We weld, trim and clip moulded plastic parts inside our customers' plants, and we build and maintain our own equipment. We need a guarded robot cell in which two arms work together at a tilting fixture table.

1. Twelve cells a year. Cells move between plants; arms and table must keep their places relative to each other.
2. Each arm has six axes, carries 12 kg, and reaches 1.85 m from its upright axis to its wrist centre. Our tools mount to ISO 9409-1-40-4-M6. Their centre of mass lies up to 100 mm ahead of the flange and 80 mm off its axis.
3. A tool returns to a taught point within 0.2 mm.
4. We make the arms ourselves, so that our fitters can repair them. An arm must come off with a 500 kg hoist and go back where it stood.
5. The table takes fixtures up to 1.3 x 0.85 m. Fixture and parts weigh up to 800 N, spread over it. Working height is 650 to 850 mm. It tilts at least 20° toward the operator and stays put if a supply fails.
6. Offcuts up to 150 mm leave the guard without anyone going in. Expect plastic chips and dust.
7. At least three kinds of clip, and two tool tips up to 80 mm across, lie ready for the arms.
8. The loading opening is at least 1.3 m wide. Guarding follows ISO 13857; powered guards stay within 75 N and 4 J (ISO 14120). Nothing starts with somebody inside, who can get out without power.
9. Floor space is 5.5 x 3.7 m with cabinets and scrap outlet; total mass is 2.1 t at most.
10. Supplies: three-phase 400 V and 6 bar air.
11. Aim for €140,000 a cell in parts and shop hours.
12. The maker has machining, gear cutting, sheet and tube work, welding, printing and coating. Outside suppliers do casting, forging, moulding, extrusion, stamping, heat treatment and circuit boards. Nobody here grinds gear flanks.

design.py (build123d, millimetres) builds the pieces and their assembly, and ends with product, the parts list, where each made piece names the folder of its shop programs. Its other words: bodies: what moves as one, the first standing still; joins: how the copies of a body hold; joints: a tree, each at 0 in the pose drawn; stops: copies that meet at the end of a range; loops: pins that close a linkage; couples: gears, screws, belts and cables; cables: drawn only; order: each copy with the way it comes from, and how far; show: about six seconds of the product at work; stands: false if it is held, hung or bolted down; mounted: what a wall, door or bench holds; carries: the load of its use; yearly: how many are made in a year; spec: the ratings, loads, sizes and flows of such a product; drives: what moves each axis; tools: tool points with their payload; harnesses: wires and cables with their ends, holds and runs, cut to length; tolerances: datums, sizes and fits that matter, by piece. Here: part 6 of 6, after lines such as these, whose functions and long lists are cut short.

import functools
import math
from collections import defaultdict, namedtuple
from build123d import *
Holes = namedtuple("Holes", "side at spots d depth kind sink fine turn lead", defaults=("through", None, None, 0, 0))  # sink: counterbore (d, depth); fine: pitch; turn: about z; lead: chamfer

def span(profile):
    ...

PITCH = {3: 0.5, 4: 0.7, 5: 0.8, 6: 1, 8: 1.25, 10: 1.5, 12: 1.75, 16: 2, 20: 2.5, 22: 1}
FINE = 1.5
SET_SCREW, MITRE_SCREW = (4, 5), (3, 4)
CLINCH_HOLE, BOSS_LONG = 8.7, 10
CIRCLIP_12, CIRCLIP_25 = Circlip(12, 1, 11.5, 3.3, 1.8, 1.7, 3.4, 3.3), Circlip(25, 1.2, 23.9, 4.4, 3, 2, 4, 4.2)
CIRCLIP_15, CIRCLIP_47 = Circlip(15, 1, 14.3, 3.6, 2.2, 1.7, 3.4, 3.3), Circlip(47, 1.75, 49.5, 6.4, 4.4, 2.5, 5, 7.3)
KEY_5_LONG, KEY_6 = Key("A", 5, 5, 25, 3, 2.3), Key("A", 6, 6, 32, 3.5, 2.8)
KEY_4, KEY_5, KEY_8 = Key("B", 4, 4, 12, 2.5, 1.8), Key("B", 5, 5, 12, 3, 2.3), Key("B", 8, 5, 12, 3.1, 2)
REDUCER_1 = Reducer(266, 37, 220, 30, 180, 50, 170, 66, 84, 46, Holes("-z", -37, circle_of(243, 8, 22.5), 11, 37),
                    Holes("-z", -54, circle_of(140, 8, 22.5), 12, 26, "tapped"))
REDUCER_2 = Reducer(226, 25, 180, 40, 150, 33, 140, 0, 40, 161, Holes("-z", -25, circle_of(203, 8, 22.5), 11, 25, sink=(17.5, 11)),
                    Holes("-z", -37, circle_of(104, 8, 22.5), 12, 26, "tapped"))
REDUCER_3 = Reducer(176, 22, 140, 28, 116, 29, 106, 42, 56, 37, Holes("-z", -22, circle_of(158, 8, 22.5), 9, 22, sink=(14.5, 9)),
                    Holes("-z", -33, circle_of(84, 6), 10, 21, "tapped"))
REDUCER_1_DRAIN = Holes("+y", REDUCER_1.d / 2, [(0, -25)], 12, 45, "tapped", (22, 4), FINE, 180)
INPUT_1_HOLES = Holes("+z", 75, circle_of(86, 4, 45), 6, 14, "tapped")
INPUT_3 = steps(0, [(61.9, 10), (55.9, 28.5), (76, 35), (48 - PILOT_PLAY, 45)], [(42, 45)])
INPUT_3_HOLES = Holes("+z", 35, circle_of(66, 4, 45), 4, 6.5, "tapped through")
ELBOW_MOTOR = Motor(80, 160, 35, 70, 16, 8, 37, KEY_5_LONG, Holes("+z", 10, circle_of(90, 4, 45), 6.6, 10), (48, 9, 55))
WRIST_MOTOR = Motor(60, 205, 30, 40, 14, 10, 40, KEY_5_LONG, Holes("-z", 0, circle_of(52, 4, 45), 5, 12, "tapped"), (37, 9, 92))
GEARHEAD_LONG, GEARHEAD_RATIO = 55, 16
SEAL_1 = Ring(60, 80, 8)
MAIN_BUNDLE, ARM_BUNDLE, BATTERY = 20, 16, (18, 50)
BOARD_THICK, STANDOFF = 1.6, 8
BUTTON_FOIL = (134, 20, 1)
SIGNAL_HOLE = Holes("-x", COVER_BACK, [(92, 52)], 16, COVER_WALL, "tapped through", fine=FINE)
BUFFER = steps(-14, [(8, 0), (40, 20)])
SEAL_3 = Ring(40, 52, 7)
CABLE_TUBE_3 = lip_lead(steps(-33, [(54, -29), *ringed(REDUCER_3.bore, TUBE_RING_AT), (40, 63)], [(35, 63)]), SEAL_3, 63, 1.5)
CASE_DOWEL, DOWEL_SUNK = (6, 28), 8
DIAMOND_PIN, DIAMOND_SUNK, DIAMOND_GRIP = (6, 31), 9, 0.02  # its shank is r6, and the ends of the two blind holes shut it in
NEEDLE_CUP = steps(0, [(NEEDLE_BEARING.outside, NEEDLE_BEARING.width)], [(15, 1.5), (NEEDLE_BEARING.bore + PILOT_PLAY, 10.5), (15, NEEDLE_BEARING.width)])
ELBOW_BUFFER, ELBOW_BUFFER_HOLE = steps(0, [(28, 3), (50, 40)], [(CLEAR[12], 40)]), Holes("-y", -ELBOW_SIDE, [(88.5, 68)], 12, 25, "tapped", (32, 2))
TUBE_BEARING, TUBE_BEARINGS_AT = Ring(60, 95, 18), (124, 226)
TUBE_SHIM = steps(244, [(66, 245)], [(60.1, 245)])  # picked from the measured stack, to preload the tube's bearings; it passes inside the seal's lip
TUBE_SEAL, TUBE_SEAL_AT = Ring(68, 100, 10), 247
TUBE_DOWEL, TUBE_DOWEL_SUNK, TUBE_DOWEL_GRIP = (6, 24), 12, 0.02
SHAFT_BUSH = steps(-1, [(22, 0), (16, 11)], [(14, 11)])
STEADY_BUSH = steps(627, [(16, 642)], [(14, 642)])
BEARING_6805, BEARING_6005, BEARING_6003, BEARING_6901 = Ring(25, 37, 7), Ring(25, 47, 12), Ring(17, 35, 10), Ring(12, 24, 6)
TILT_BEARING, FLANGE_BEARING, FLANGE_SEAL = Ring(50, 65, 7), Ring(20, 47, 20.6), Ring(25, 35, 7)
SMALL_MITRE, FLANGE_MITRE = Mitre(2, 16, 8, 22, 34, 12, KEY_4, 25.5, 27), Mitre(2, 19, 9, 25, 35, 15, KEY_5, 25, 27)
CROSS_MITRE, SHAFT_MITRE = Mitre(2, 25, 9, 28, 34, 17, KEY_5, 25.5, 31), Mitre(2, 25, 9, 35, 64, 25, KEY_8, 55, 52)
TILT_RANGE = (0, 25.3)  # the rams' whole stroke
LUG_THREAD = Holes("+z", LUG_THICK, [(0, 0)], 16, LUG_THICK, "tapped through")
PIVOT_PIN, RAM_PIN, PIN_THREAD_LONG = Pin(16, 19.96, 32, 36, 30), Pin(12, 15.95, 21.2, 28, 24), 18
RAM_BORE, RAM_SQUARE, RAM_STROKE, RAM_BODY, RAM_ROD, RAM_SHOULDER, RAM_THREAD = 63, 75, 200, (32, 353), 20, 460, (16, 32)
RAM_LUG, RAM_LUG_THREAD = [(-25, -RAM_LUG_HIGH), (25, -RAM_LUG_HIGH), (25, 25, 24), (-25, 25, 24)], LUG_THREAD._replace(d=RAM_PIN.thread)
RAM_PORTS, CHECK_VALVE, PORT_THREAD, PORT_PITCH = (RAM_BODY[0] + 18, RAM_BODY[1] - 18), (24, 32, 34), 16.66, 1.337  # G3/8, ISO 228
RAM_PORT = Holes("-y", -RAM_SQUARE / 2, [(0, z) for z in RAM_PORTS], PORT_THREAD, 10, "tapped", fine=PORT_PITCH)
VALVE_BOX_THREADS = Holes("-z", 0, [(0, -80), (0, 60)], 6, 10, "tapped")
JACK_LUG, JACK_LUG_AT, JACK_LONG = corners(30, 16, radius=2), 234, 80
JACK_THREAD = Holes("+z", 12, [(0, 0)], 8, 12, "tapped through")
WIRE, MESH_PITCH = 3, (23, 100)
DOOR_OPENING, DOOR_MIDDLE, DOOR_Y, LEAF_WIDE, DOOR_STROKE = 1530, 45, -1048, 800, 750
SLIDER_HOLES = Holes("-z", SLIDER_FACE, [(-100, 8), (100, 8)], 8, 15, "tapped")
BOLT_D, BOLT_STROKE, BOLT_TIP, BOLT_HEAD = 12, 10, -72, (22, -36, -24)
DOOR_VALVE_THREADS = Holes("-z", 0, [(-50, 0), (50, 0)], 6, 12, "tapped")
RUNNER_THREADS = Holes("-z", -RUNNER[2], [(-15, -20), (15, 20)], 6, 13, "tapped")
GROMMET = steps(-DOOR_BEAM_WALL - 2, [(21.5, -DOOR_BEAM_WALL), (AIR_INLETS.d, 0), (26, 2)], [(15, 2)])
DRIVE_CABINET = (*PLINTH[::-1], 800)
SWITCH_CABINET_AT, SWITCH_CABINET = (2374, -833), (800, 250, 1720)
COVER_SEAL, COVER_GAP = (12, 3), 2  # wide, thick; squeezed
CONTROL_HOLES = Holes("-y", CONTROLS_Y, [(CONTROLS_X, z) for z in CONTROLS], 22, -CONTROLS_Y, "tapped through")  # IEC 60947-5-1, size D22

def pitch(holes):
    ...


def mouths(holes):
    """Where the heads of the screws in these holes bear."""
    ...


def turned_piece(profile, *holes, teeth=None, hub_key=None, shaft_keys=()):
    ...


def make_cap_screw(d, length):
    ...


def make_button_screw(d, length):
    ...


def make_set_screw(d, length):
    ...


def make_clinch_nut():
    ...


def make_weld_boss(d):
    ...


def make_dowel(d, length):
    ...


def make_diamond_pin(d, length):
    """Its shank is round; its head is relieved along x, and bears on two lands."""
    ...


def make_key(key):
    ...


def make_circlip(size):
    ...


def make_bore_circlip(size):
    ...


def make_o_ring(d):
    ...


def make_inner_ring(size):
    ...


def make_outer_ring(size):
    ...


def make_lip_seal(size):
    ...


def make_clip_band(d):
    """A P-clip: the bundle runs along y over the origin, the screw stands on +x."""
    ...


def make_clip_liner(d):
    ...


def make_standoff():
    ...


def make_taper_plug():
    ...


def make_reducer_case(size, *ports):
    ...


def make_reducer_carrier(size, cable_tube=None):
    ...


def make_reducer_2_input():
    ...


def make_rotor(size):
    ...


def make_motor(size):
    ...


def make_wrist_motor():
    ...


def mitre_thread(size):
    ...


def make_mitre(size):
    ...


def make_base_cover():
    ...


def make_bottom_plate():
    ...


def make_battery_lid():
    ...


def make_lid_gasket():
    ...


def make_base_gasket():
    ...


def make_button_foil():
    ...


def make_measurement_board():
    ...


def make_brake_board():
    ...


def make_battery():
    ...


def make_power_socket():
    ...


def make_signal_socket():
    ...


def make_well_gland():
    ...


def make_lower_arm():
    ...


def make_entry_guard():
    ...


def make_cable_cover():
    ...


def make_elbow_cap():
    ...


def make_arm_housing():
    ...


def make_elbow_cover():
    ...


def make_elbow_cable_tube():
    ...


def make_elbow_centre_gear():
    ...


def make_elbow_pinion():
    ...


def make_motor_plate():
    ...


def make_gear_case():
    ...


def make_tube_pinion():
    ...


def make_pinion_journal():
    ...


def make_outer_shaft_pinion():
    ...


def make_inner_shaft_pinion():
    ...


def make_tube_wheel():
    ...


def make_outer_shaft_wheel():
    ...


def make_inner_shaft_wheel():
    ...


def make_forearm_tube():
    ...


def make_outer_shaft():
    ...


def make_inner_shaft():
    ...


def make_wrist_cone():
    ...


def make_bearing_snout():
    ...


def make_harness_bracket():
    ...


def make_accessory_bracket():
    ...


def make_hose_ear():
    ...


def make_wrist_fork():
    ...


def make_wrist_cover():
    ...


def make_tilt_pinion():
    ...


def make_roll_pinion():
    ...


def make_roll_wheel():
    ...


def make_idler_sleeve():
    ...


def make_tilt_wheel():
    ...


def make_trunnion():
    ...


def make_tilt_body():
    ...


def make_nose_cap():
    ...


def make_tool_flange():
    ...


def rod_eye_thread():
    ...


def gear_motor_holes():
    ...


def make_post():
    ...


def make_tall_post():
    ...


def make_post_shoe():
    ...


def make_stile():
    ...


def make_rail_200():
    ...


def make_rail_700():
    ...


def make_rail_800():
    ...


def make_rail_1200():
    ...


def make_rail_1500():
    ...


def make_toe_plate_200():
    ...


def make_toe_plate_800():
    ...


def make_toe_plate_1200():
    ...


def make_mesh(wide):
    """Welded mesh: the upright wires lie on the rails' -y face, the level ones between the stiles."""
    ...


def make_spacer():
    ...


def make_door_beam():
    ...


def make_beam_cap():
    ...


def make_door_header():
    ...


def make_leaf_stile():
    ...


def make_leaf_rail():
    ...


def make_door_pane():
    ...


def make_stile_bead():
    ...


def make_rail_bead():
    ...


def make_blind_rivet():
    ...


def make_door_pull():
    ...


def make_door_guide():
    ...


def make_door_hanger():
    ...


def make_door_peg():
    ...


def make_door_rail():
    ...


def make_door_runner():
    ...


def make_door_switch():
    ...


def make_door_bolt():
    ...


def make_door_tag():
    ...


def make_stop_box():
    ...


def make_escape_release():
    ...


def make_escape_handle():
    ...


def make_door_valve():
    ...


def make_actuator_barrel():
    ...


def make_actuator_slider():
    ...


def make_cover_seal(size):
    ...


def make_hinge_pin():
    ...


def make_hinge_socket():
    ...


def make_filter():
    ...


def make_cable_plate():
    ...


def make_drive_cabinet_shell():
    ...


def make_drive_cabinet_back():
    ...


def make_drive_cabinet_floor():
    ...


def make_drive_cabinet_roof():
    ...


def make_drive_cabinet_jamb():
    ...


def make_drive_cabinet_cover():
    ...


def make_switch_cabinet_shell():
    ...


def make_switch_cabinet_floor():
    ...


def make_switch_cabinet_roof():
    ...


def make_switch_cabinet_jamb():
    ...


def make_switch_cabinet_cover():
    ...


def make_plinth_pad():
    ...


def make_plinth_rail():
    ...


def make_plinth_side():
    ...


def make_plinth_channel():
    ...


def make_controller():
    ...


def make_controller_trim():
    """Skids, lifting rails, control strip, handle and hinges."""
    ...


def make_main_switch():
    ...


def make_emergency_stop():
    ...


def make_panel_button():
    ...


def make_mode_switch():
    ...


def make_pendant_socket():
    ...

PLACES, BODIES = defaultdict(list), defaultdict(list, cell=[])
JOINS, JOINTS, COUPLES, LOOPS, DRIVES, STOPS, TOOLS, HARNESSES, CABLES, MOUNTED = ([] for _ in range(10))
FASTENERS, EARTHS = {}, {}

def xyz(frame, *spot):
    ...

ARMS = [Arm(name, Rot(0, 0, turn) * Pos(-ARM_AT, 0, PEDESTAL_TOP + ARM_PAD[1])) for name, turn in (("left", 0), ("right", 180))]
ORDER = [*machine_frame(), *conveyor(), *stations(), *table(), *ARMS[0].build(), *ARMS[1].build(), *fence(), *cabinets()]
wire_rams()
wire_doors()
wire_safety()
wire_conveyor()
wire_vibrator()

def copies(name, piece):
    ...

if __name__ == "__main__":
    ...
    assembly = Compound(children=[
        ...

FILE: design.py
        *copies("Taper plug", make_taper_plug()),  # Taper plug
        *copies("Shoulder buffer", turned_piece(BUFFER)),  # Shoulder buffer
        *copies("Well gland", make_well_gland()),  # Well gland
        *copies("Clip liner 20", make_clip_liner(MAIN_BUNDLE)),  # Clip liner 20
        *copies("Clip band 20", make_clip_band(MAIN_BUNDLE)),  # Clip band 20
        *copies("Clip liner 18", make_clip_liner(BATTERY[0])),  # Clip liner 18
        *copies("Clip band 18", make_clip_band(BATTERY[0])),  # Clip band 18
        *copies("Clip liner 16", make_clip_liner(ARM_BUNDLE)),  # Clip liner 16
        *copies("Clip band 16", make_clip_band(ARM_BUNDLE)),  # Clip band 16
        *copies("Shoulder reducer carrier", make_reducer_carrier(REDUCER_2)),  # Shoulder reducer carrier
        *copies("Shoulder reducer input", make_reducer_2_input()),  # Shoulder reducer input
        *copies("O-ring 180", make_o_ring(180)),  # O-ring 180
        *copies("Shoulder reducer case", make_reducer_case(REDUCER_2)),  # Shoulder reducer case
        *copies("Lower arm", make_lower_arm()),  # Lower arm
        *copies("Entry guard", make_entry_guard()),  # Entry guard
        *copies("Arm housing", make_arm_housing()),  # Arm housing
        *copies("Elbow reducer carrier", make_reducer_carrier(REDUCER_3, CABLE_TUBE_3)),  # Elbow reducer carrier
        *copies("Elbow reducer input", turned_piece(INPUT_3, INPUT_3_HOLES)),  # Elbow reducer input
        *copies("Elbow centre gear", make_elbow_centre_gear()),  # Elbow centre gear
        *copies("Elbow motor", make_motor(ELBOW_MOTOR)),  # Elbow motor
        *copies("Elbow motor rotor", make_rotor(ELBOW_MOTOR)),  # Elbow motor rotor
        *copies("Elbow pinion", make_elbow_pinion()),  # Elbow pinion
        *copies("Dowel", make_dowel(*CASE_DOWEL)),  # Dowel
        *copies("Diamond pin", make_diamond_pin(*DIAMOND_PIN)),  # Diamond pin
        *copies("Elbow seal", make_lip_seal(SEAL_3)),  # Elbow seal
        *copies("O-ring 140", make_o_ring(140)),  # O-ring 140
        *copies("O-ring 70", make_o_ring(70)),  # O-ring 70
        *copies("Elbow reducer case", make_reducer_case(REDUCER_3)),  # Elbow reducer case
        *copies("Elbow cable tube", make_elbow_cable_tube()),  # Elbow cable tube
        *copies("O-ring 39", make_o_ring(39)),  # O-ring 39
        *copies("Gear case", make_gear_case()),  # Gear case
        *copies("Forearm tube", make_forearm_tube()),  # Forearm tube
        *copies("Tube wheel", make_tube_wheel()),  # Tube wheel
        *copies("Tube bearing inner ring", make_inner_ring(TUBE_BEARING)),  # Tube bearing inner ring
        *copies("Tube bearing outer ring", make_outer_ring(TUBE_BEARING)),  # Tube bearing outer ring
        *copies("Outer shaft", make_outer_shaft()),  # Outer shaft
        *copies("Inner shaft", make_inner_shaft()),  # Inner shaft
        *copies("Bearing snout", make_bearing_snout()),  # Bearing snout
        *copies("Shaft mitre", make_mitre(SHAFT_MITRE)),  # Shaft mitre
        *copies("Small mitre", make_mitre(SMALL_MITRE)),  # Small mitre
        *copies("Outer shaft wheel", make_outer_shaft_wheel()),  # Outer shaft wheel
        *copies("Inner shaft wheel", make_inner_shaft_wheel()),  # Inner shaft wheel
        *copies("Shaft bush", turned_piece(SHAFT_BUSH)),  # Shaft bush
        *copies("Steady bush", turned_piece(STEADY_BUSH)),  # Steady bush
        *copies("Snout bearing inner ring", make_inner_ring(BEARING_6005)),  # Snout bearing inner ring
        *copies("Snout bearing outer ring", make_outer_ring(BEARING_6005)),  # Snout bearing outer ring
        *copies("Circlip 47", make_bore_circlip(CIRCLIP_47)),  # Circlip 47
        *copies("Key 5", make_key(KEY_5)),  # Key 5
        *copies("Key 8", make_key(KEY_8)),  # Key 8
        *copies("Mitre screw", make_set_screw(*MITRE_SCREW)),  # Mitre screw
        *copies("Key 4", make_key(KEY_4)),  # Key 4
        *copies("Shaft bearing inner ring", make_inner_ring(BEARING_6805)),  # Shaft bearing inner ring
        *copies("Shaft bearing outer ring", make_outer_ring(BEARING_6805)),  # Shaft bearing outer ring
        *copies("Motor plate", make_motor_plate()),  # Motor plate
        *copies("Wrist motor", make_wrist_motor()),  # Wrist motor
        *copies("Wrist motor rotor", make_rotor(WRIST_MOTOR)),  # Wrist motor rotor
        *copies("Tube pinion", make_tube_pinion()),  # Tube pinion
        *copies("Pinion journal", make_pinion_journal()),  # Pinion journal
        *copies("Needle bearing", turned_piece(NEEDLE_CUP)),  # Needle bearing
        *copies("O-ring 40", make_o_ring(40)),  # O-ring 40
        *copies("Outer shaft pinion", make_outer_shaft_pinion()),  # Outer shaft pinion
        *copies("Inner shaft pinion", make_inner_shaft_pinion()),  # Inner shaft pinion
        *copies("Tube seal", make_lip_seal(TUBE_SEAL)),  # Tube seal
        *copies("Tube dowel", make_dowel(*TUBE_DOWEL)),  # Tube dowel
        *copies("Tube shim", turned_piece(TUBE_SHIM)),  # Tube shim
        *copies("Wrist cone", make_wrist_cone()),  # Wrist cone
        *copies("Circlip 25", make_circlip(CIRCLIP_25)),  # Circlip 25
        *copies("Circlip 12", make_circlip(CIRCLIP_12)),  # Circlip 12
        *copies("Wrist fork", make_wrist_fork()),  # Wrist fork
        *copies("Tilt body", make_tilt_body()),  # Tilt body
        *copies("Wrist cover", make_wrist_cover()),  # Wrist cover
        *copies("Tilt wheel", make_tilt_wheel()),  # Tilt wheel
        *copies("Roll wheel", make_roll_wheel()),  # Roll wheel
        *copies("Trunnion", make_trunnion()),  # Trunnion
        *copies("Flange mitre", make_mitre(FLANGE_MITRE)),  # Flange mitre
        *copies("Tool flange", make_tool_flange()),  # Tool flange
        *copies("Nose cap", make_nose_cap()),  # Nose cap
        *copies("Tilt bearing inner ring", make_inner_ring(TILT_BEARING)),  # Tilt bearing inner ring
        *copies("Tilt bearing outer ring", make_outer_ring(TILT_BEARING)),  # Tilt bearing outer ring
        *copies("Wrist bearing inner ring", make_inner_ring(BEARING_6901)),  # Wrist bearing inner ring
        *copies("Wrist bearing outer ring", make_outer_ring(BEARING_6901)),  # Wrist bearing outer ring
        *copies("Idler sleeve", make_idler_sleeve()),  # Idler sleeve
        *copies("Roll pinion", make_roll_pinion()),  # Roll pinion
        *copies("Cross bearing inner ring", make_inner_ring(BEARING_6003)),  # Cross bearing inner ring
        *copies("Cross bearing outer ring", make_outer_ring(BEARING_6003)),  # Cross bearing outer ring
        *copies("Tilt pinion", make_tilt_pinion()),  # Tilt pinion
        *copies("Cross mitre", make_mitre(CROSS_MITRE)),  # Cross mitre
        *copies("Flange seal", make_lip_seal(FLANGE_SEAL)),  # Flange seal
        *copies("Flange bearing inner ring", make_inner_ring(FLANGE_BEARING)),  # Flange bearing inner ring
        *copies("Flange bearing outer ring", make_outer_ring(FLANGE_BEARING)),  # Flange bearing outer ring
        *copies("Circlip 15", make_circlip(CIRCLIP_15)),  # Circlip 15
        *copies("Battery", make_battery()),  # Battery
        *copies("Bottom plate", make_bottom_plate()),  # Bottom plate
        *copies("Standoff", make_standoff()),  # Standoff
        *copies("Measurement board", make_measurement_board()),  # Measurement board
        *copies("Base cover", make_base_cover()),  # Base cover
        *copies("Brake board", make_brake_board()),  # Brake board
        *copies("Power socket", make_power_socket()),  # Power socket
        *copies("Signal socket", make_signal_socket()),  # Signal socket
        *copies("Button foil", make_button_foil()),  # Button foil
        *copies("Hose ear", make_hose_ear()),  # Hose ear
        *copies("Earth screw", make_cap_screw(6, 10)),  # Earth screw
        *copies("Battery lid", make_battery_lid()),  # Battery lid
        *copies("Lid gasket", make_lid_gasket()),  # Lid gasket
        *copies("Base gasket", make_base_gasket()),  # Base gasket
        *copies("Elbow buffer", turned_piece(ELBOW_BUFFER)),  # Elbow buffer
        *copies("Cable cover", make_cable_cover()),  # Cable cover
        *copies("Elbow cap", make_elbow_cap()),  # Elbow cap
        *copies("Elbow cover", make_elbow_cover()),  # Elbow cover
        *copies("Accessory bracket", make_accessory_bracket()),  # Accessory bracket
        *copies("Harness bracket", make_harness_bracket()),  # Harness bracket
        *copies("Post shoe", make_post_shoe()),  # Post shoe
        *copies("Post", make_post()),  # Post
        *copies("Stile", make_stile()),  # Stile
        *copies("Rail 700", make_rail_700()),  # Rail 700
        *copies("Mesh 700", make_mesh(700)),  # Mesh 700
        *copies("Rail 1500", make_rail_1500()),  # Rail 1500
        *copies("Mesh 1500", make_mesh(1500)),  # Mesh 1500
        *copies("Rail 200", make_rail_200()),  # Rail 200
        *copies("Mesh 200", make_mesh(200)),  # Mesh 200
        *copies("Rail 1200", make_rail_1200()),  # Rail 1200
        *copies("Mesh 1200", make_mesh(1200)),  # Mesh 1200
        *copies("Rail 800", make_rail_800()),  # Rail 800
        *copies("Mesh 800", make_mesh(800)),  # Mesh 800
        *copies("Toe plate 200", make_toe_plate_200()),  # Toe plate 200
        *copies("Toe plate 800", make_toe_plate_800()),  # Toe plate 800
        *copies("Toe plate 1200", make_toe_plate_1200()),  # Toe plate 1200
        *copies("Tall post", make_tall_post()),  # Tall post
        *copies("Weld boss M6", make_weld_boss(6)),  # Weld boss M6
        *copies("Door beam", make_door_beam()),  # Door beam
        *copies("Door guide", make_door_guide()),  # Door guide
        *copies("Beam cap", make_beam_cap()),  # Beam cap
        *copies("Grommet", turned_piece(GROMMET)),  # Grommet
        *copies("Door valve", make_door_valve()),  # Door valve
        *copies("Door cylinder", make_actuator_barrel()),  # Door cylinder
        *copies("Door carriage", make_actuator_slider()),  # Door carriage
        *copies("Door switch", make_door_switch()),  # Door switch
        *copies("Door bolt", make_door_bolt()),  # Door bolt
        *copies("Door tag", make_door_tag()),  # Door tag
        *copies("Door rail", make_door_rail()),  # Door rail
        *copies("Door runner", make_door_runner()),  # Door runner
        *copies("Door hanger", make_door_hanger()),  # Door hanger
        *copies("Door peg", make_door_peg()),  # Door peg
        *copies("Stop box", make_stop_box()),  # Stop box
        *copies("Escape release", make_escape_release()),  # Escape release
        *copies("Escape handle", make_escape_handle()),  # Escape handle
        *copies("Door header", make_door_header()),  # Door header
        *copies("Door pane", make_door_pane()),  # Door pane
        *copies("Leaf stile", make_leaf_stile()),  # Leaf stile
        *copies("Leaf rail", make_leaf_rail()),  # Leaf rail
        *copies("Stile bead", make_stile_bead()),  # Stile bead
        *copies("Rail bead", make_rail_bead()),  # Rail bead
        *copies("Door pull", make_door_pull()),  # Door pull
        *copies("Blind rivet", make_blind_rivet()),  # Blind rivet
        *copies("Weld boss M8", make_weld_boss(8)),  # Weld boss M8
        *copies("Spacer", make_spacer()),  # Spacer
        *copies("Plinth pad", make_plinth_pad()),  # Plinth pad
        *copies("Plinth side", make_plinth_side()),  # Plinth side
        *copies("Plinth rail", make_plinth_rail()),  # Plinth rail
        *copies("Plinth channel", make_plinth_channel()),  # Plinth channel
        *copies("Drive cabinet shell", make_drive_cabinet_shell()),  # Drive cabinet shell
        *copies("Drive cabinet floor", make_drive_cabinet_floor()),  # Drive cabinet floor
        *copies("Clinch nut", make_clinch_nut()),  # Clinch nut
        *copies("Drive cabinet roof", make_drive_cabinet_roof()),  # Drive cabinet roof
        *copies("Drive cabinet cover", make_drive_cabinet_cover()),  # Drive cabinet cover
        *copies("Drive cabinet back", make_drive_cabinet_back()),  # Drive cabinet back
        *copies("Switch cabinet shell", make_switch_cabinet_shell()),  # Switch cabinet shell
        *copies("Switch cabinet floor", make_switch_cabinet_floor()),  # Switch cabinet floor
        *copies("Switch cabinet roof", make_switch_cabinet_roof()),  # Switch cabinet roof
        *copies("Switch cabinet cover", make_switch_cabinet_cover()),  # Switch cabinet cover
        *copies("Drive cabinet jamb", make_drive_cabinet_jamb()),  # Drive cabinet jamb
        *copies("Switch cabinet jamb", make_switch_cabinet_jamb()),  # Switch cabinet jamb
        *copies("Drive cabinet seal", make_cover_seal(DRIVE_CABINET)),  # Drive cabinet seal
        *copies("Switch cabinet seal", make_cover_seal(SWITCH_CABINET)),  # Switch cabinet seal
        *copies("Hinge pin", make_hinge_pin()),  # Hinge pin
        *copies("Hinge socket", make_hinge_socket()),  # Hinge socket
        *copies("Cabinet filter", make_filter()),  # Cabinet filter
        *copies("Cable plate", make_cable_plate()),  # Cable plate
        *copies("Controller trim", make_controller_trim()),  # Controller trim
        *copies("Controller", make_controller()),  # Controller
        *copies("Main switch", make_main_switch()),  # Main switch
        *copies("Emergency stop", make_emergency_stop()),  # Emergency stop
        *copies("Panel button", make_panel_button()),  # Panel button
        *copies("Mode switch", make_mode_switch()),  # Mode switch
        *copies("Pendant socket", make_pendant_socket()),  # Pendant socket
        *copies("Button screw M4x8", make_button_screw(4, 8)),  # Button screw M4x8
        *copies("Button screw M6x8", make_button_screw(6, 8)),  # Button screw M6x8
        *copies("Button screw M6x10", make_button_screw(6, 10)),  # Button screw M6x10
        *copies("Button screw M6x16", make_button_screw(6, 16)),  # Button screw M6x16
        *copies("Button screw M6x20", make_button_screw(6, 20)),  # Button screw M6x20
        *copies("Button screw M8x16", make_button_screw(8, 16)),  # Button screw M8x16
        *copies("Cap screw M3x6", make_cap_screw(3, 6)),  # Cap screw M3x6
        *copies("Cap screw M3x20", make_cap_screw(3, 20)),  # Cap screw M3x20
        *copies("Cap screw M4x10", make_cap_screw(4, 10)),  # Cap screw M4x10
        *copies("Cap screw M4x12", make_cap_screw(4, 12)),  # Cap screw M4x12
        *copies("Cap screw M4x16", make_cap_screw(4, 16)),  # Cap screw M4x16
        *copies("Cap screw M4x20", make_cap_screw(4, 20)),  # Cap screw M4x20
        *copies("Cap screw M4x25", make_cap_screw(4, 25)),  # Cap screw M4x25
        *copies("Cap screw M5x16", make_cap_screw(5, 16)),  # Cap screw M5x16
        *copies("Cap screw M5x20", make_cap_screw(5, 20)),  # Cap screw M5x20
        *copies("Cap screw M6x12", make_cap_screw(6, 12)),  # Cap screw M6x12
        *copies("Cap screw M6x16", make_cap_screw(6, 16)),  # Cap screw M6x16
        *copies("Cap screw M6x20", make_cap_screw(6, 20)),  # Cap screw M6x20
        *copies("Cap screw M6x25", make_cap_screw(6, 25)),  # Cap screw M6x25
        *copies("Cap screw M6x30", make_cap_screw(6, 30)),  # Cap screw M6x30
        *copies("Cap screw M6x60", make_cap_screw(6, 60)),  # Cap screw M6x60
        *copies("Cap screw M8x20", make_cap_screw(8, 20)),  # Cap screw M8x20
        *copies("Cap screw M8x30", make_cap_screw(8, 30)),  # Cap screw M8x30
        *copies("Cap screw M8x35", make_cap_screw(8, 35)),  # Cap screw M8x35
        *copies("Cap screw M8x60", make_cap_screw(8, 60)),  # Cap screw M8x60
        *copies("Cap screw M10x30", make_cap_screw(10, 30)),  # Cap screw M10x30
        *copies("Cap screw M10x55", make_cap_screw(10, 55)),  # Cap screw M10x55
        *copies("Cap screw M12x40", make_cap_screw(12, 40)),  # Cap screw M12x40
        *copies("Cap screw M12x50", make_cap_screw(12, 50)),  # Cap screw M12x50
        *copies("Cap screw M12x60", make_cap_screw(12, 60)),  # Cap screw M12x60
        *copies("Cap screw M16x75", make_cap_screw(16, 75)),  # Cap screw M16x75
    ])

# ================================================================ product
ORANGE, GREY, WHITE, DARK = "#e8681c paint", "#bfc1e0 paint", "#ecebec paint", "#3c3c3e paint"
STEEL, IRON, GEAR_STEEL, ALLOY = "mild steel S235", "ductile iron", "case-hardening steel 16MnCr5", "alloy steel 42CrMo4"
CAST_ALUMINIUM, ALUMINIUM = "aluminium A356", "aluminium 6061-T6"


def threads(*patterns):
    return [{"male": False, "d": holes.d, "pitch": pitch(holes), "from": xyz(place), "to": xyz(place, 0, 0, -holes.depth)} for holes in patterns for place in mouths(holes)]


def stud(d, start, end, fine=None):
    return [{"male": True, "d": d, "pitch": fine or PITCH[d], "from": [0, 0, start], "to": [0, 0, end]}]


def made(material, finish, *names):
    return {name: {"folder": name.lower().replace(" ", "_"), "material": material, "finish": finish} for name in names}


def bought(what, grams, finish="steel", material="steel C45", **more):
    return {"bought": what, "grams": grams, "finish": finish, "material": material, **more}


def reducer(name, what, size, grams, *input_holes, ports=()):
    what = f"{what} {size.ratio}:1 with main bearing and lip seal"
    return {f"{name} reducer case": bought(what, grams[0], ORANGE, threads=threads(*ports)),
            f"{name} reducer carrier": bought(what, grams[1], threads=threads(size.carrier_holes)),
            f"{name} reducer input": bought(what, grams[2], threads=threads(*input_holes))}


def servo(name, what, grams, finish, *holes):
    what = f"AC servo motor 400 V {what}, up to 5000 rpm, with shaft seal, resolver and 24 V spring brake"
    return {name: bought(what, grams[0], finish, ALUMINIUM, threads=threads(*holes)), f"{name} rotor": bought(what, grams[1])}


def rings(name, what, grams=None):
    return {f"{name} bearing {ring} ring": bought(what, round(share * grams), material="bearing steel 100Cr6") if grams else {"bought": what}
            for ring, share in (("inner", 0.35), ("outer", 0.65))}


def p_clip(d, band, liner):
    what = f"rubber-lined cable clip {d} with long legs, for M6"
    return {f"Clip band {d}": bought(what, band, "zinc steel", "steel DC01"), f"Clip liner {d}": bought(what, liner, "black rubber", "rubber", flexible=True)}


CONTROLLER_UNIT = "robot controller cabinet with operator panel"
RAM = "ISO 15552 air cylinder 63 x 200 with spherical rear eye, magnet piston and spring-applied rod lock for 2450 N, ports G3/8, 1870 N at 6 bar"
DOOR_CYLINDER = "rodless air cylinder 20 x 750 with floating carriage mount, 72 N at 2.3 bar"
DOOR_LOCK = "coded safety switch 24 V with solenoid bolt, locked by its spring, bolt monitored, holds 2 kN, with Bowden escape release"
ESCAPE_RELEASE = "latching escape release for two Bowden cables, with T-handle, 25 stroke"
DOOR_TRACK = "linear roller guide 20, rail 1540 long with two runners"
CABINET_HINGE = "weld-on lift-off hinge 14 x 80"
CONVEYOR_MOTOR = "worm gear motor 24 V 90 W, 60 rpm, hollow shaft 18"
PIECES = {
    **made(IRON, ORANGE, "Base", "Turning frame", "Lower arm"),
    **made(CAST_ALUMINIUM, ORANGE, "Base cover", "Cable cover", "Arm housing", "Gear case", "Wrist fork", "Tilt body"),
    **made(ALUMINIUM, ORANGE, "Motor plate", "Wrist cone", "Bearing snout", "Wrist cover", "Nose cap"),
    **made("PA12", ORANGE, "Elbow cover", "Elbow cap"), **made("FR4", "green plastic", "Measurement board", "Brake board"),
    **made(STEEL, ORANGE, "Battery lid", "Conveyor side", "Conveyor foot", "Bearing plate", "Jack lug"),
    **made(ALLOY, ORANGE, "Forearm tube"),
    **made(GEAR_STEEL, "steel", "Elbow centre gear", "Elbow pinion", "Tube wheel", "Tube pinion", "Pinion journal"),
    **made(ALLOY, "steel", "Base centre gear", "Base pinion", "Outer shaft wheel", "Inner shaft wheel", "Outer shaft pinion", "Inner shaft pinion",
           "Tilt pinion", "Roll pinion", "Roll wheel", "Tilt wheel"),
    **made(ALLOY, "steel", "Outer shaft", "Inner shaft", "Trunnion", "Idler sleeve", "Tool flange", "Pivot pin", "Ram pin"),
    **made("steel C45", "steel", "Base cable tube", "Elbow cable tube", "Guide sleeve", "Pivot collar"), **made("steel C45", DARK, "Stop pin"),
    **made("steel C45", "zinc steel", "Head drum", "Tail drum", "Door peg"), **made("rubber NBR", "black rubber", "Base gasket", "Lid gasket"),
    **made(STEEL, "zinc steel", "Bottom plate", "Harness bracket"),
    **made(STEEL, GREY, "Accessory bracket", "Hose ear", "Base rail", "Cross rail", "Top rail", "Rail cap", "Pedestal leg", "Brace", "Foot plate", "Column foot", "Column",
           "Column cap", "Column guard", "Guard stay", "Pivot block", "Pivot lug", "Ram lug", "Scrap tray", "Tray side", "Ram collar", "Column collar", "Tray bracket",
           "Tray bearer", "Tray leg", "Shaker plate", "Scanner plate", "Column tie", "Drive cabinet back", "Drive cabinet jamb",
           "Conveyor bed", "Station post", "Station beam", "Cup plate", "Cup", "Cup flange", "Cup rim", "Sensor arm", "Curved arm", "Track bar", "Door header", "Door hanger",
           "Plinth pad", "Plinth rail", "Plinth side", "Plinth channel", "Drive cabinet shell", "Drive cabinet floor", "Drive cabinet roof", "Drive cabinet cover"),
    **made(STEEL, WHITE, "Pedestal plate", "Arm pad", "Table rail", "Table cross bar", "Table strut", "Table pad", "Post", "Tall post", "Post shoe", "Door guide", "Stile bead", "Rail bead", "Door pull",
           "Toe plate 200", "Toe plate 800", "Toe plate 1200",
           "Switch cabinet shell", "Switch cabinet floor", "Switch cabinet roof", "Switch cabinet jamb", "Switch cabinet cover"),
    **made("structural steel S355", WHITE, "Stile", "Rail 200", "Rail 700", "Rail 800", "Rail 1200", "Rail 1500", "Leaf stile", "Leaf rail"),
    **made(STEEL, "#9590f2 paint", "Motor hood", "Hood side", "Hood cheek"),
    **made(ALUMINIUM, "aluminium", "Fixture plate", "Clip track"),
    **made("aluminium 6063-T6", GREY, "Door beam"), **made("aluminium 5052-H32", GREY, "Beam cap"), **made("PC", "clear", "Door pane"),
    **reducer("Base", "hollow cycloidal reducer, 980 N m,", REDUCER_1, (8000, 10500, 2000), INPUT_1_HOLES, ports=[REDUCER_1_DRAIN._replace(depth=14)]),
    **reducer("Shoulder", "cycloidal reducer, 1225 N m,", REDUCER_2, (5200, 8300, 450)),
    **reducer("Elbow", "hollow cycloidal reducer, 400 N m,", REDUCER_3, (3000, 4000, 500), INPUT_3_HOLES),
    **servo("Main motor", "3 kW, 9.5 N m", (10000, 3800), ORANGE),
    **servo("Elbow motor", "1 kW, 3.2 N m", (2900, 1000), "black paint"),
    **servo("Wrist motor", f"400 W, 1.27 N m, planetary gearbox {GEARHEAD_RATIO}:1 with 3 arcmin of play", (2200, 600), "black paint", WRIST_MOTOR.holes),
    **rings("Tube", "ball bearing 6012, 60 x 95 x 18", 410), **rings("Tilt", "sealed ball bearing 6810-2RS, 50 x 65 x 7", 52),
    **rings("Flange", "double-row angular-contact ball bearing 3204, 20 x 47 x 20.6", 160),
    **rings("Snout", "BEARING 6005"), **rings("Shaft", "BEARING 6805"), **rings("Cross", "BEARING 6003"), **rings("Wrist", "BEARING 6901"),
    **{f"{name} seal": bought("rotary shaft seal {} x {} x {}, type A, nbr".format(*size), grams, "black rubber", "rubber")
       for name, size, grams in (("Base", SEAL_1, 39), ("Elbow", SEAL_3, 14), ("Tube", TUBE_SEAL, 70), ("Flange", FLANGE_SEAL, 9))},
    **{f"{name} mitre": bought(f"hardened and ground mitre gear, module {size.module}, {size.teeth} teeth, bored {size.bore} with keyway and tapped hole", grams,
                               material=GEAR_STEEL, threads=threads(mitre_thread(size)))
       for name, size, grams in (("Small", SMALL_MITRE, 60), ("Flange", FLANGE_MITRE, 80), ("Cross", CROSS_MITRE, 110), ("Shaft", SHAFT_MITRE, 210))},
    **{f"Key {key.width}": bought(f"parallel key DIN6885 {key.form} {key.width} x {key.high} x {key.length}, steel C45", grams)
       for key, grams in ((KEY_4, 1.5), (KEY_5, 2.4), (KEY_6, 9), (KEY_8, 3.7))},
    **p_clip(MAIN_BUNDLE, 13, 2.8), **p_clip(BATTERY[0], 12.4, 2.5), **p_clip(ARM_BUNDLE, 11.7, 2.3),
    **{f"Circlip {ring.d}": bought(f"shaft circlip DIN 471 {ring.d} x {ring.thick}, groove {ring.groove} x {ring.thick + 0.1:.1f}", grams,
                                       "blackened spring steel", "spring steel") for ring, grams in ((CIRCLIP_12, 0.5), (CIRCLIP_15, 0.7), (CIRCLIP_25, 1.8))},
    "Circlip 47": bought("bore circlip DIN 472 47 x 1.75, groove 49.5 x 1.85", 6.5, "blackened spring steel", "spring steel"),
    "Tube shim": bought("steel preload shim for a 60 shaft, from a set 0.8 to 1.2 thick", 5),
    **{f"Mesh {wide}": bought(f"welded wire mesh {MESH_PITCH[0]} x {MESH_PITCH[1]} x {WIRE}, cut for a {wide} panel", round(5.98 * (wide - 40)), WHITE, STEEL) for wide in (200, 700, 800, 1200, 1500)},
    "Shaft bush": bought("flanged wrapped bush 14 x 16 x 12", 6, "bronze", "phosphor bronze"),
    "Steady bush": bought("wrapped bush 14 x 16 x 15", 6, "bronze", "phosphor bronze"),

    "Pivot bush": bought("spherical plain bearing GE20, 20 x 35 x 16, PTFE-lined", 66, material="bearing steel 100Cr6"),
    **rings("Drum", "sealed self-aligning ball bearing 2202-2RS, 15 x 35 x 14", 60),
    "Hose outlet": bought("flanged conduit holder 50", 70, "dark grey plastic", "PA6"), "Outlet cap": bought("rubber blanking plug 50", 15, "#e8681c plastic", "rubber NBR"),
    "Button foil": bought("self-adhesive rubber strip {} x {} x {}".format(*BUTTON_FOIL), 3, "black rubber", "rubber NBR"),
    "Oil plug": bought("screw plug M12x1.5 with captive seal", 12, "blackened steel", threads=stud(12, 0, -12, FINE)),
    "Breather": bought("breather plug M12x1.5 with filter and captive seal", 28, "brass", "brass C360", threads=stud(12, 0, -12, FINE)),
    "Taper plug": bought("taper screw plug DIN906 M8x1, steel, hexagon socket 4", 2.5, "blackened steel", threads=stud(8, 0, -8, 1)),
    "Needle bearing": bought("drawn cup needle bearing HK1412, 14 x 20 x 12", 10.5, material="bearing steel 100Cr6"),
    "Shoulder buffer": bought("polyurethane stop buffer 40 x 20, 90 Shore A, with stud M8", 55, "#e8681c plastic", "rubber", threads=stud(8, 0, span(BUFFER)[0])),
    "Elbow buffer": bought("stop bush 13.5 x 50 x 40, polyurethane 90 Shore A bonded on a steel core", 205, "black rubber"),
    "Well gland": bought("split rubber sealing plug 70, for a 20 bundle", 50, "#e8681c plastic", "rubber NBR"),
    "Entry guard": bought("rubber edge strip for a 10 wall, 300 long", 18, "black rubber", "rubber"),
    "Standoff": bought("hexagon stand-off M3 x 8, male-female", 2, "brass", "brass C360", threads=stud(3, 0, -5) + threads(Holes("+z", STANDOFF, [(0, 0)], 3, STANDOFF - 2))),
    "Battery": bought("primary lithium cell ER18505, 3.6 V 4 Ah, with leads", 30, "blue plastic", "PVC"),
    "Power socket": bought("heavy-duty bulkhead socket 16 B, 40 poles and earth, 500 V 10 A", 260, DARK, "aluminium A380"),
    "Signal socket": bought("M12 panel socket, 8 poles", 25, "nickel", "brass C360", threads=stud(SIGNAL_HOLE.d, 0, -9, FINE)),
    **{name: {"bought": "ISO4026 M{}x{}".format(*size), "finish": "blackened steel"} for name, size in (("Set screw", SET_SCREW), ("Mitre screw", MITRE_SCREW))},
    "Earth screw": {"bought": "ISO4762 M6x10", "finish": "zinc steel"}, "Hexagon bolt": {"bought": "ISO4017 M8x20"},
    "Jack screw": bought(f"long socket set screw DIN913 M8 x {JACK_LONG}, flat point", 25, "zinc steel", threads=stud(JACK_THREAD.d, 0, -JACK_LONG)),
    "Dowel": {"bought": "ISO2338 6x28"}, "Stop dowel": {"bought": "ISO2338 10x50"},
    "Tube dowel": bought("hardened dowel pin {} m6 x {}, steel, ISO 8734".format(*TUBE_DOWEL), 5.33, "ground steel", "hardened steel, 60 HRC"),
    "Diamond pin": bought("hardened and ground diamond locating pin 6 x 31, shank r6", 4.5, material="bearing steel 100Cr6"),
    "Nut": {"bought": "ISO7040 M6"}, "Rod nut": {"bought": "ISO4035 M16x1.5"}, "Clinch nut": {"bought": "CLINCH M6"},
    **{f"Weld boss M{d}": bought(f"round weld boss M{d}, {d + 8} x {BOSS_LONG}", d + 4, WHITE, STEEL, threads=threads(Holes("-z", 0, [(0, 0)], d, BOSS_LONG))) for d in (6, 8)},
    "Blind rivet": bought("steel blind rivet 4.8 x 16, dome, zinc steel, grip 8 to 11", 3.1, "zinc steel", STEEL, set=True),
    "Spacer": bought("spacer sleeve 6.4 x 14 x 10", 9, "zinc steel"), "Grommet": bought("rubber grommet 15 x 20 x 6", 3, "black rubber", "rubber"),
    "Ram barrel": bought(RAM, 2300, "aluminium", ALUMINIUM, threads=threads(RAM_PORT)),
    "Ram check valve": bought("pilot-operated check valve G3/8 with throttle, push-in 6", 70, "#10e0f0 paint", ALUMINIUM, threads=stud(PORT_THREAD, 0, 1 - RAM_PORT.depth, PORT_PITCH)),
    "Ram sensor": bought("clip-in T-slot piston sensor 24 V, with lead", 1.5, "black plastic", "PA6"),
    "Ram rod": bought(RAM, 1100, "chrome", threads=stud(RAM_THREAD[0], RAM_SHOULDER, RAM_SHOULDER + RAM_THREAD[1], FINE)),
    "Rod eye": bought("rod eye M16x1.5, bore 16", 400, "#10e0f0 paint", threads=threads(rod_eye_thread())),
    "Door cylinder": bought(DOOR_CYLINDER, 4200, "aluminium", ALUMINIUM),
    "Door carriage": bought(DOOR_CYLINDER, 1100, "aluminium", ALUMINIUM, threads=threads(SLIDER_HOLES)),
    "Conveyor motor": bought(CONVEYOR_MOTOR, 3200, DARK, ALUMINIUM, threads=threads(gear_motor_holes())), "Conveyor motor sleeve": bought(CONVEYOR_MOTOR, 500),
    "Tray vibrator": bought("sealed unbalance vibrator 24 V 30 W, 3000 rpm, 300 N, with lead", 1300, DARK, ALUMINIUM),
    "Belt": bought("conveyor belt 190 x 2, laced", 3400, "#18e018 plastic", "rubber"),
    "Controller": bought(CONTROLLER_UNIT, 140000, "#eff0ec paint", STEEL), "Controller trim": bought(CONTROLLER_UNIT, 8000, DARK, STEEL, threads=threads(CONTROL_HOLES)),
    **{name: bought(f"{name.lower()} of the controller, 22 mm, ready wired", 50, f"{colour} plastic", "ABS", threads=stud(CONTROL_HOLES.d, 0, 1 - CONTROL_HOLES.depth))
       for name, colour in (("Main switch", "red"), ("Emergency stop", "red"), ("Panel button", "white"), ("Mode switch", "white"), ("Pendant socket", "white"))},
    "Valve box": bought("valve terminal 24 V, IP65: 5/3 solenoid valve with vented middle, monitored 3/2 valve for the rod locks, two fused motor outputs", 1500, GREY, "aluminium A380",
                        threads=threads(VALVE_BOX_THREADS)),
    "Door valve": bought("valve terminal 24 V: regulator locked at 2.3 bar, soft-start and dump valve, pressure switch, "
                         "two 5/3 solenoid valves with pressurised middle and sealed exhaust throttles", 900, "aluminium", ALUMINIUM,
                         threads=threads(DOOR_VALVE_THREADS)),
    "Door switch": bought(DOOR_LOCK, 700, "yellow paint", "aluminium A380"), "Door bolt": bought(DOOR_LOCK, 65),
    "Escape release": bought(ESCAPE_RELEASE, 450, "yellow paint", "aluminium A380"), "Escape handle": bought(ESCAPE_RELEASE, 120, "red paint", ALUMINIUM),
    "Door tag": bought("coded tag for the safety switch", 5, "yellow plastic", "ABS"),
    "Door rail": bought(DOOR_TRACK, 3500), "Door runner": bought(DOOR_TRACK, 260, "aluminium", ALUMINIUM, threads=threads(RUNNER_THREADS)),
    "Floor scanner": bought("safety laser scanner 24 V 4 W, 275 degrees, 5.5 m field, two channels", 670, "yellow paint", "aluminium A380"),
    "Stop box": bought("emergency stop button in a box, two opening contacts", 220, "red plastic", "ABS"),
    "Hinge pin": bought(CABINET_HINGE, 90, GREY, STEEL), "Hinge socket": bought(CABINET_HINGE, 45, GREY, STEEL),
    "Cabinet filter": bought("snap-in louvre with filter mat, IP54, for a 124 opening", 160, "light grey plastic", "ABS"),
    "Cable plate": bought("snap-in membrane plate for twelve cables, IP65, for a 112 x 36 opening", 50, "black rubber", "rubber"),
    **{f"{name} cabinet seal": bought("self-adhesive EPDM foam strip {} x {}".format(*COVER_SEAL), grams, "black rubber", "foam") for name, grams in (("Drive", 15), ("Switch", 27))},
    **FASTENERS,
}
for joint, pin_size, thread in (("Pivot", PIVOT_PIN, LUG_THREAD), ("Ram", RAM_PIN, RAM_LUG_THREAD)):
    PIECES[f"{joint} pin"]["threads"], PIECES[f"{joint} lug"]["threads"] = stud(pin_size.thread, 0, -PIN_THREAD_LONG), threads(thread)


def both_arms(left, right):
    return {axis: angle for arm, angles in zip(ARMS, (left, right)) for axis, angle in zip(arm.axes[1:], angles)}


product = {
    "name": "Two-arm robot cell",
    "yearly": 12,
    "pieces": PIECES,
    "bodies": BODIES, "joins": JOINS, "joints": JOINTS, "couples": COUPLES, "loops": LOOPS, "stops": STOPS,
    "drives": DRIVES, "tools": TOOLS, "harnesses": HARNESSES, "cables": CABLES, "order": ORDER,
    "stands": False, "mounted": MOUNTED,  # the floor holds them, by anchors that aren't drawn
    "carries": [{"on": ["Fixture plate-1"], "newtons": 800}],
    "tolerances": {"together": [["Forearm tube", "Tube wheel"], ["Forearm tube", "Wrist cone"]]},
    "spec": {"grams": 1800000},
    "show": [{"move": both_arms((-4, 14, -42, 30, 35, 60), (28, 6, -26, -30, 25, -60)), "seconds": 1},
             {"move": {**both_arms((30, 14, -42, -30, 35, -90), (-6, 6, -26, 30, 25, 90)), "conveyor": 540}, "seconds": 1.5, "steady": True},
             {"move": both_arms((40, 2, -14, -70, -40, 120), (-2, 16, -45, 70, 55, -120)), "seconds": 1},
             {"move": both_arms((0,) * 6, (0,) * 6), "seconds": 1},
             {"move": {"table tilt": TILT_RANGE[1]}, "seconds": 1.7},
             {"move": {"left door bolt": BOLT_STROKE, "right door bolt": BOLT_STROKE}, "seconds": 0.2},
             {"move": {"left door": DOOR_STROKE, "right door": DOOR_STROKE}, "seconds": 3}],
}
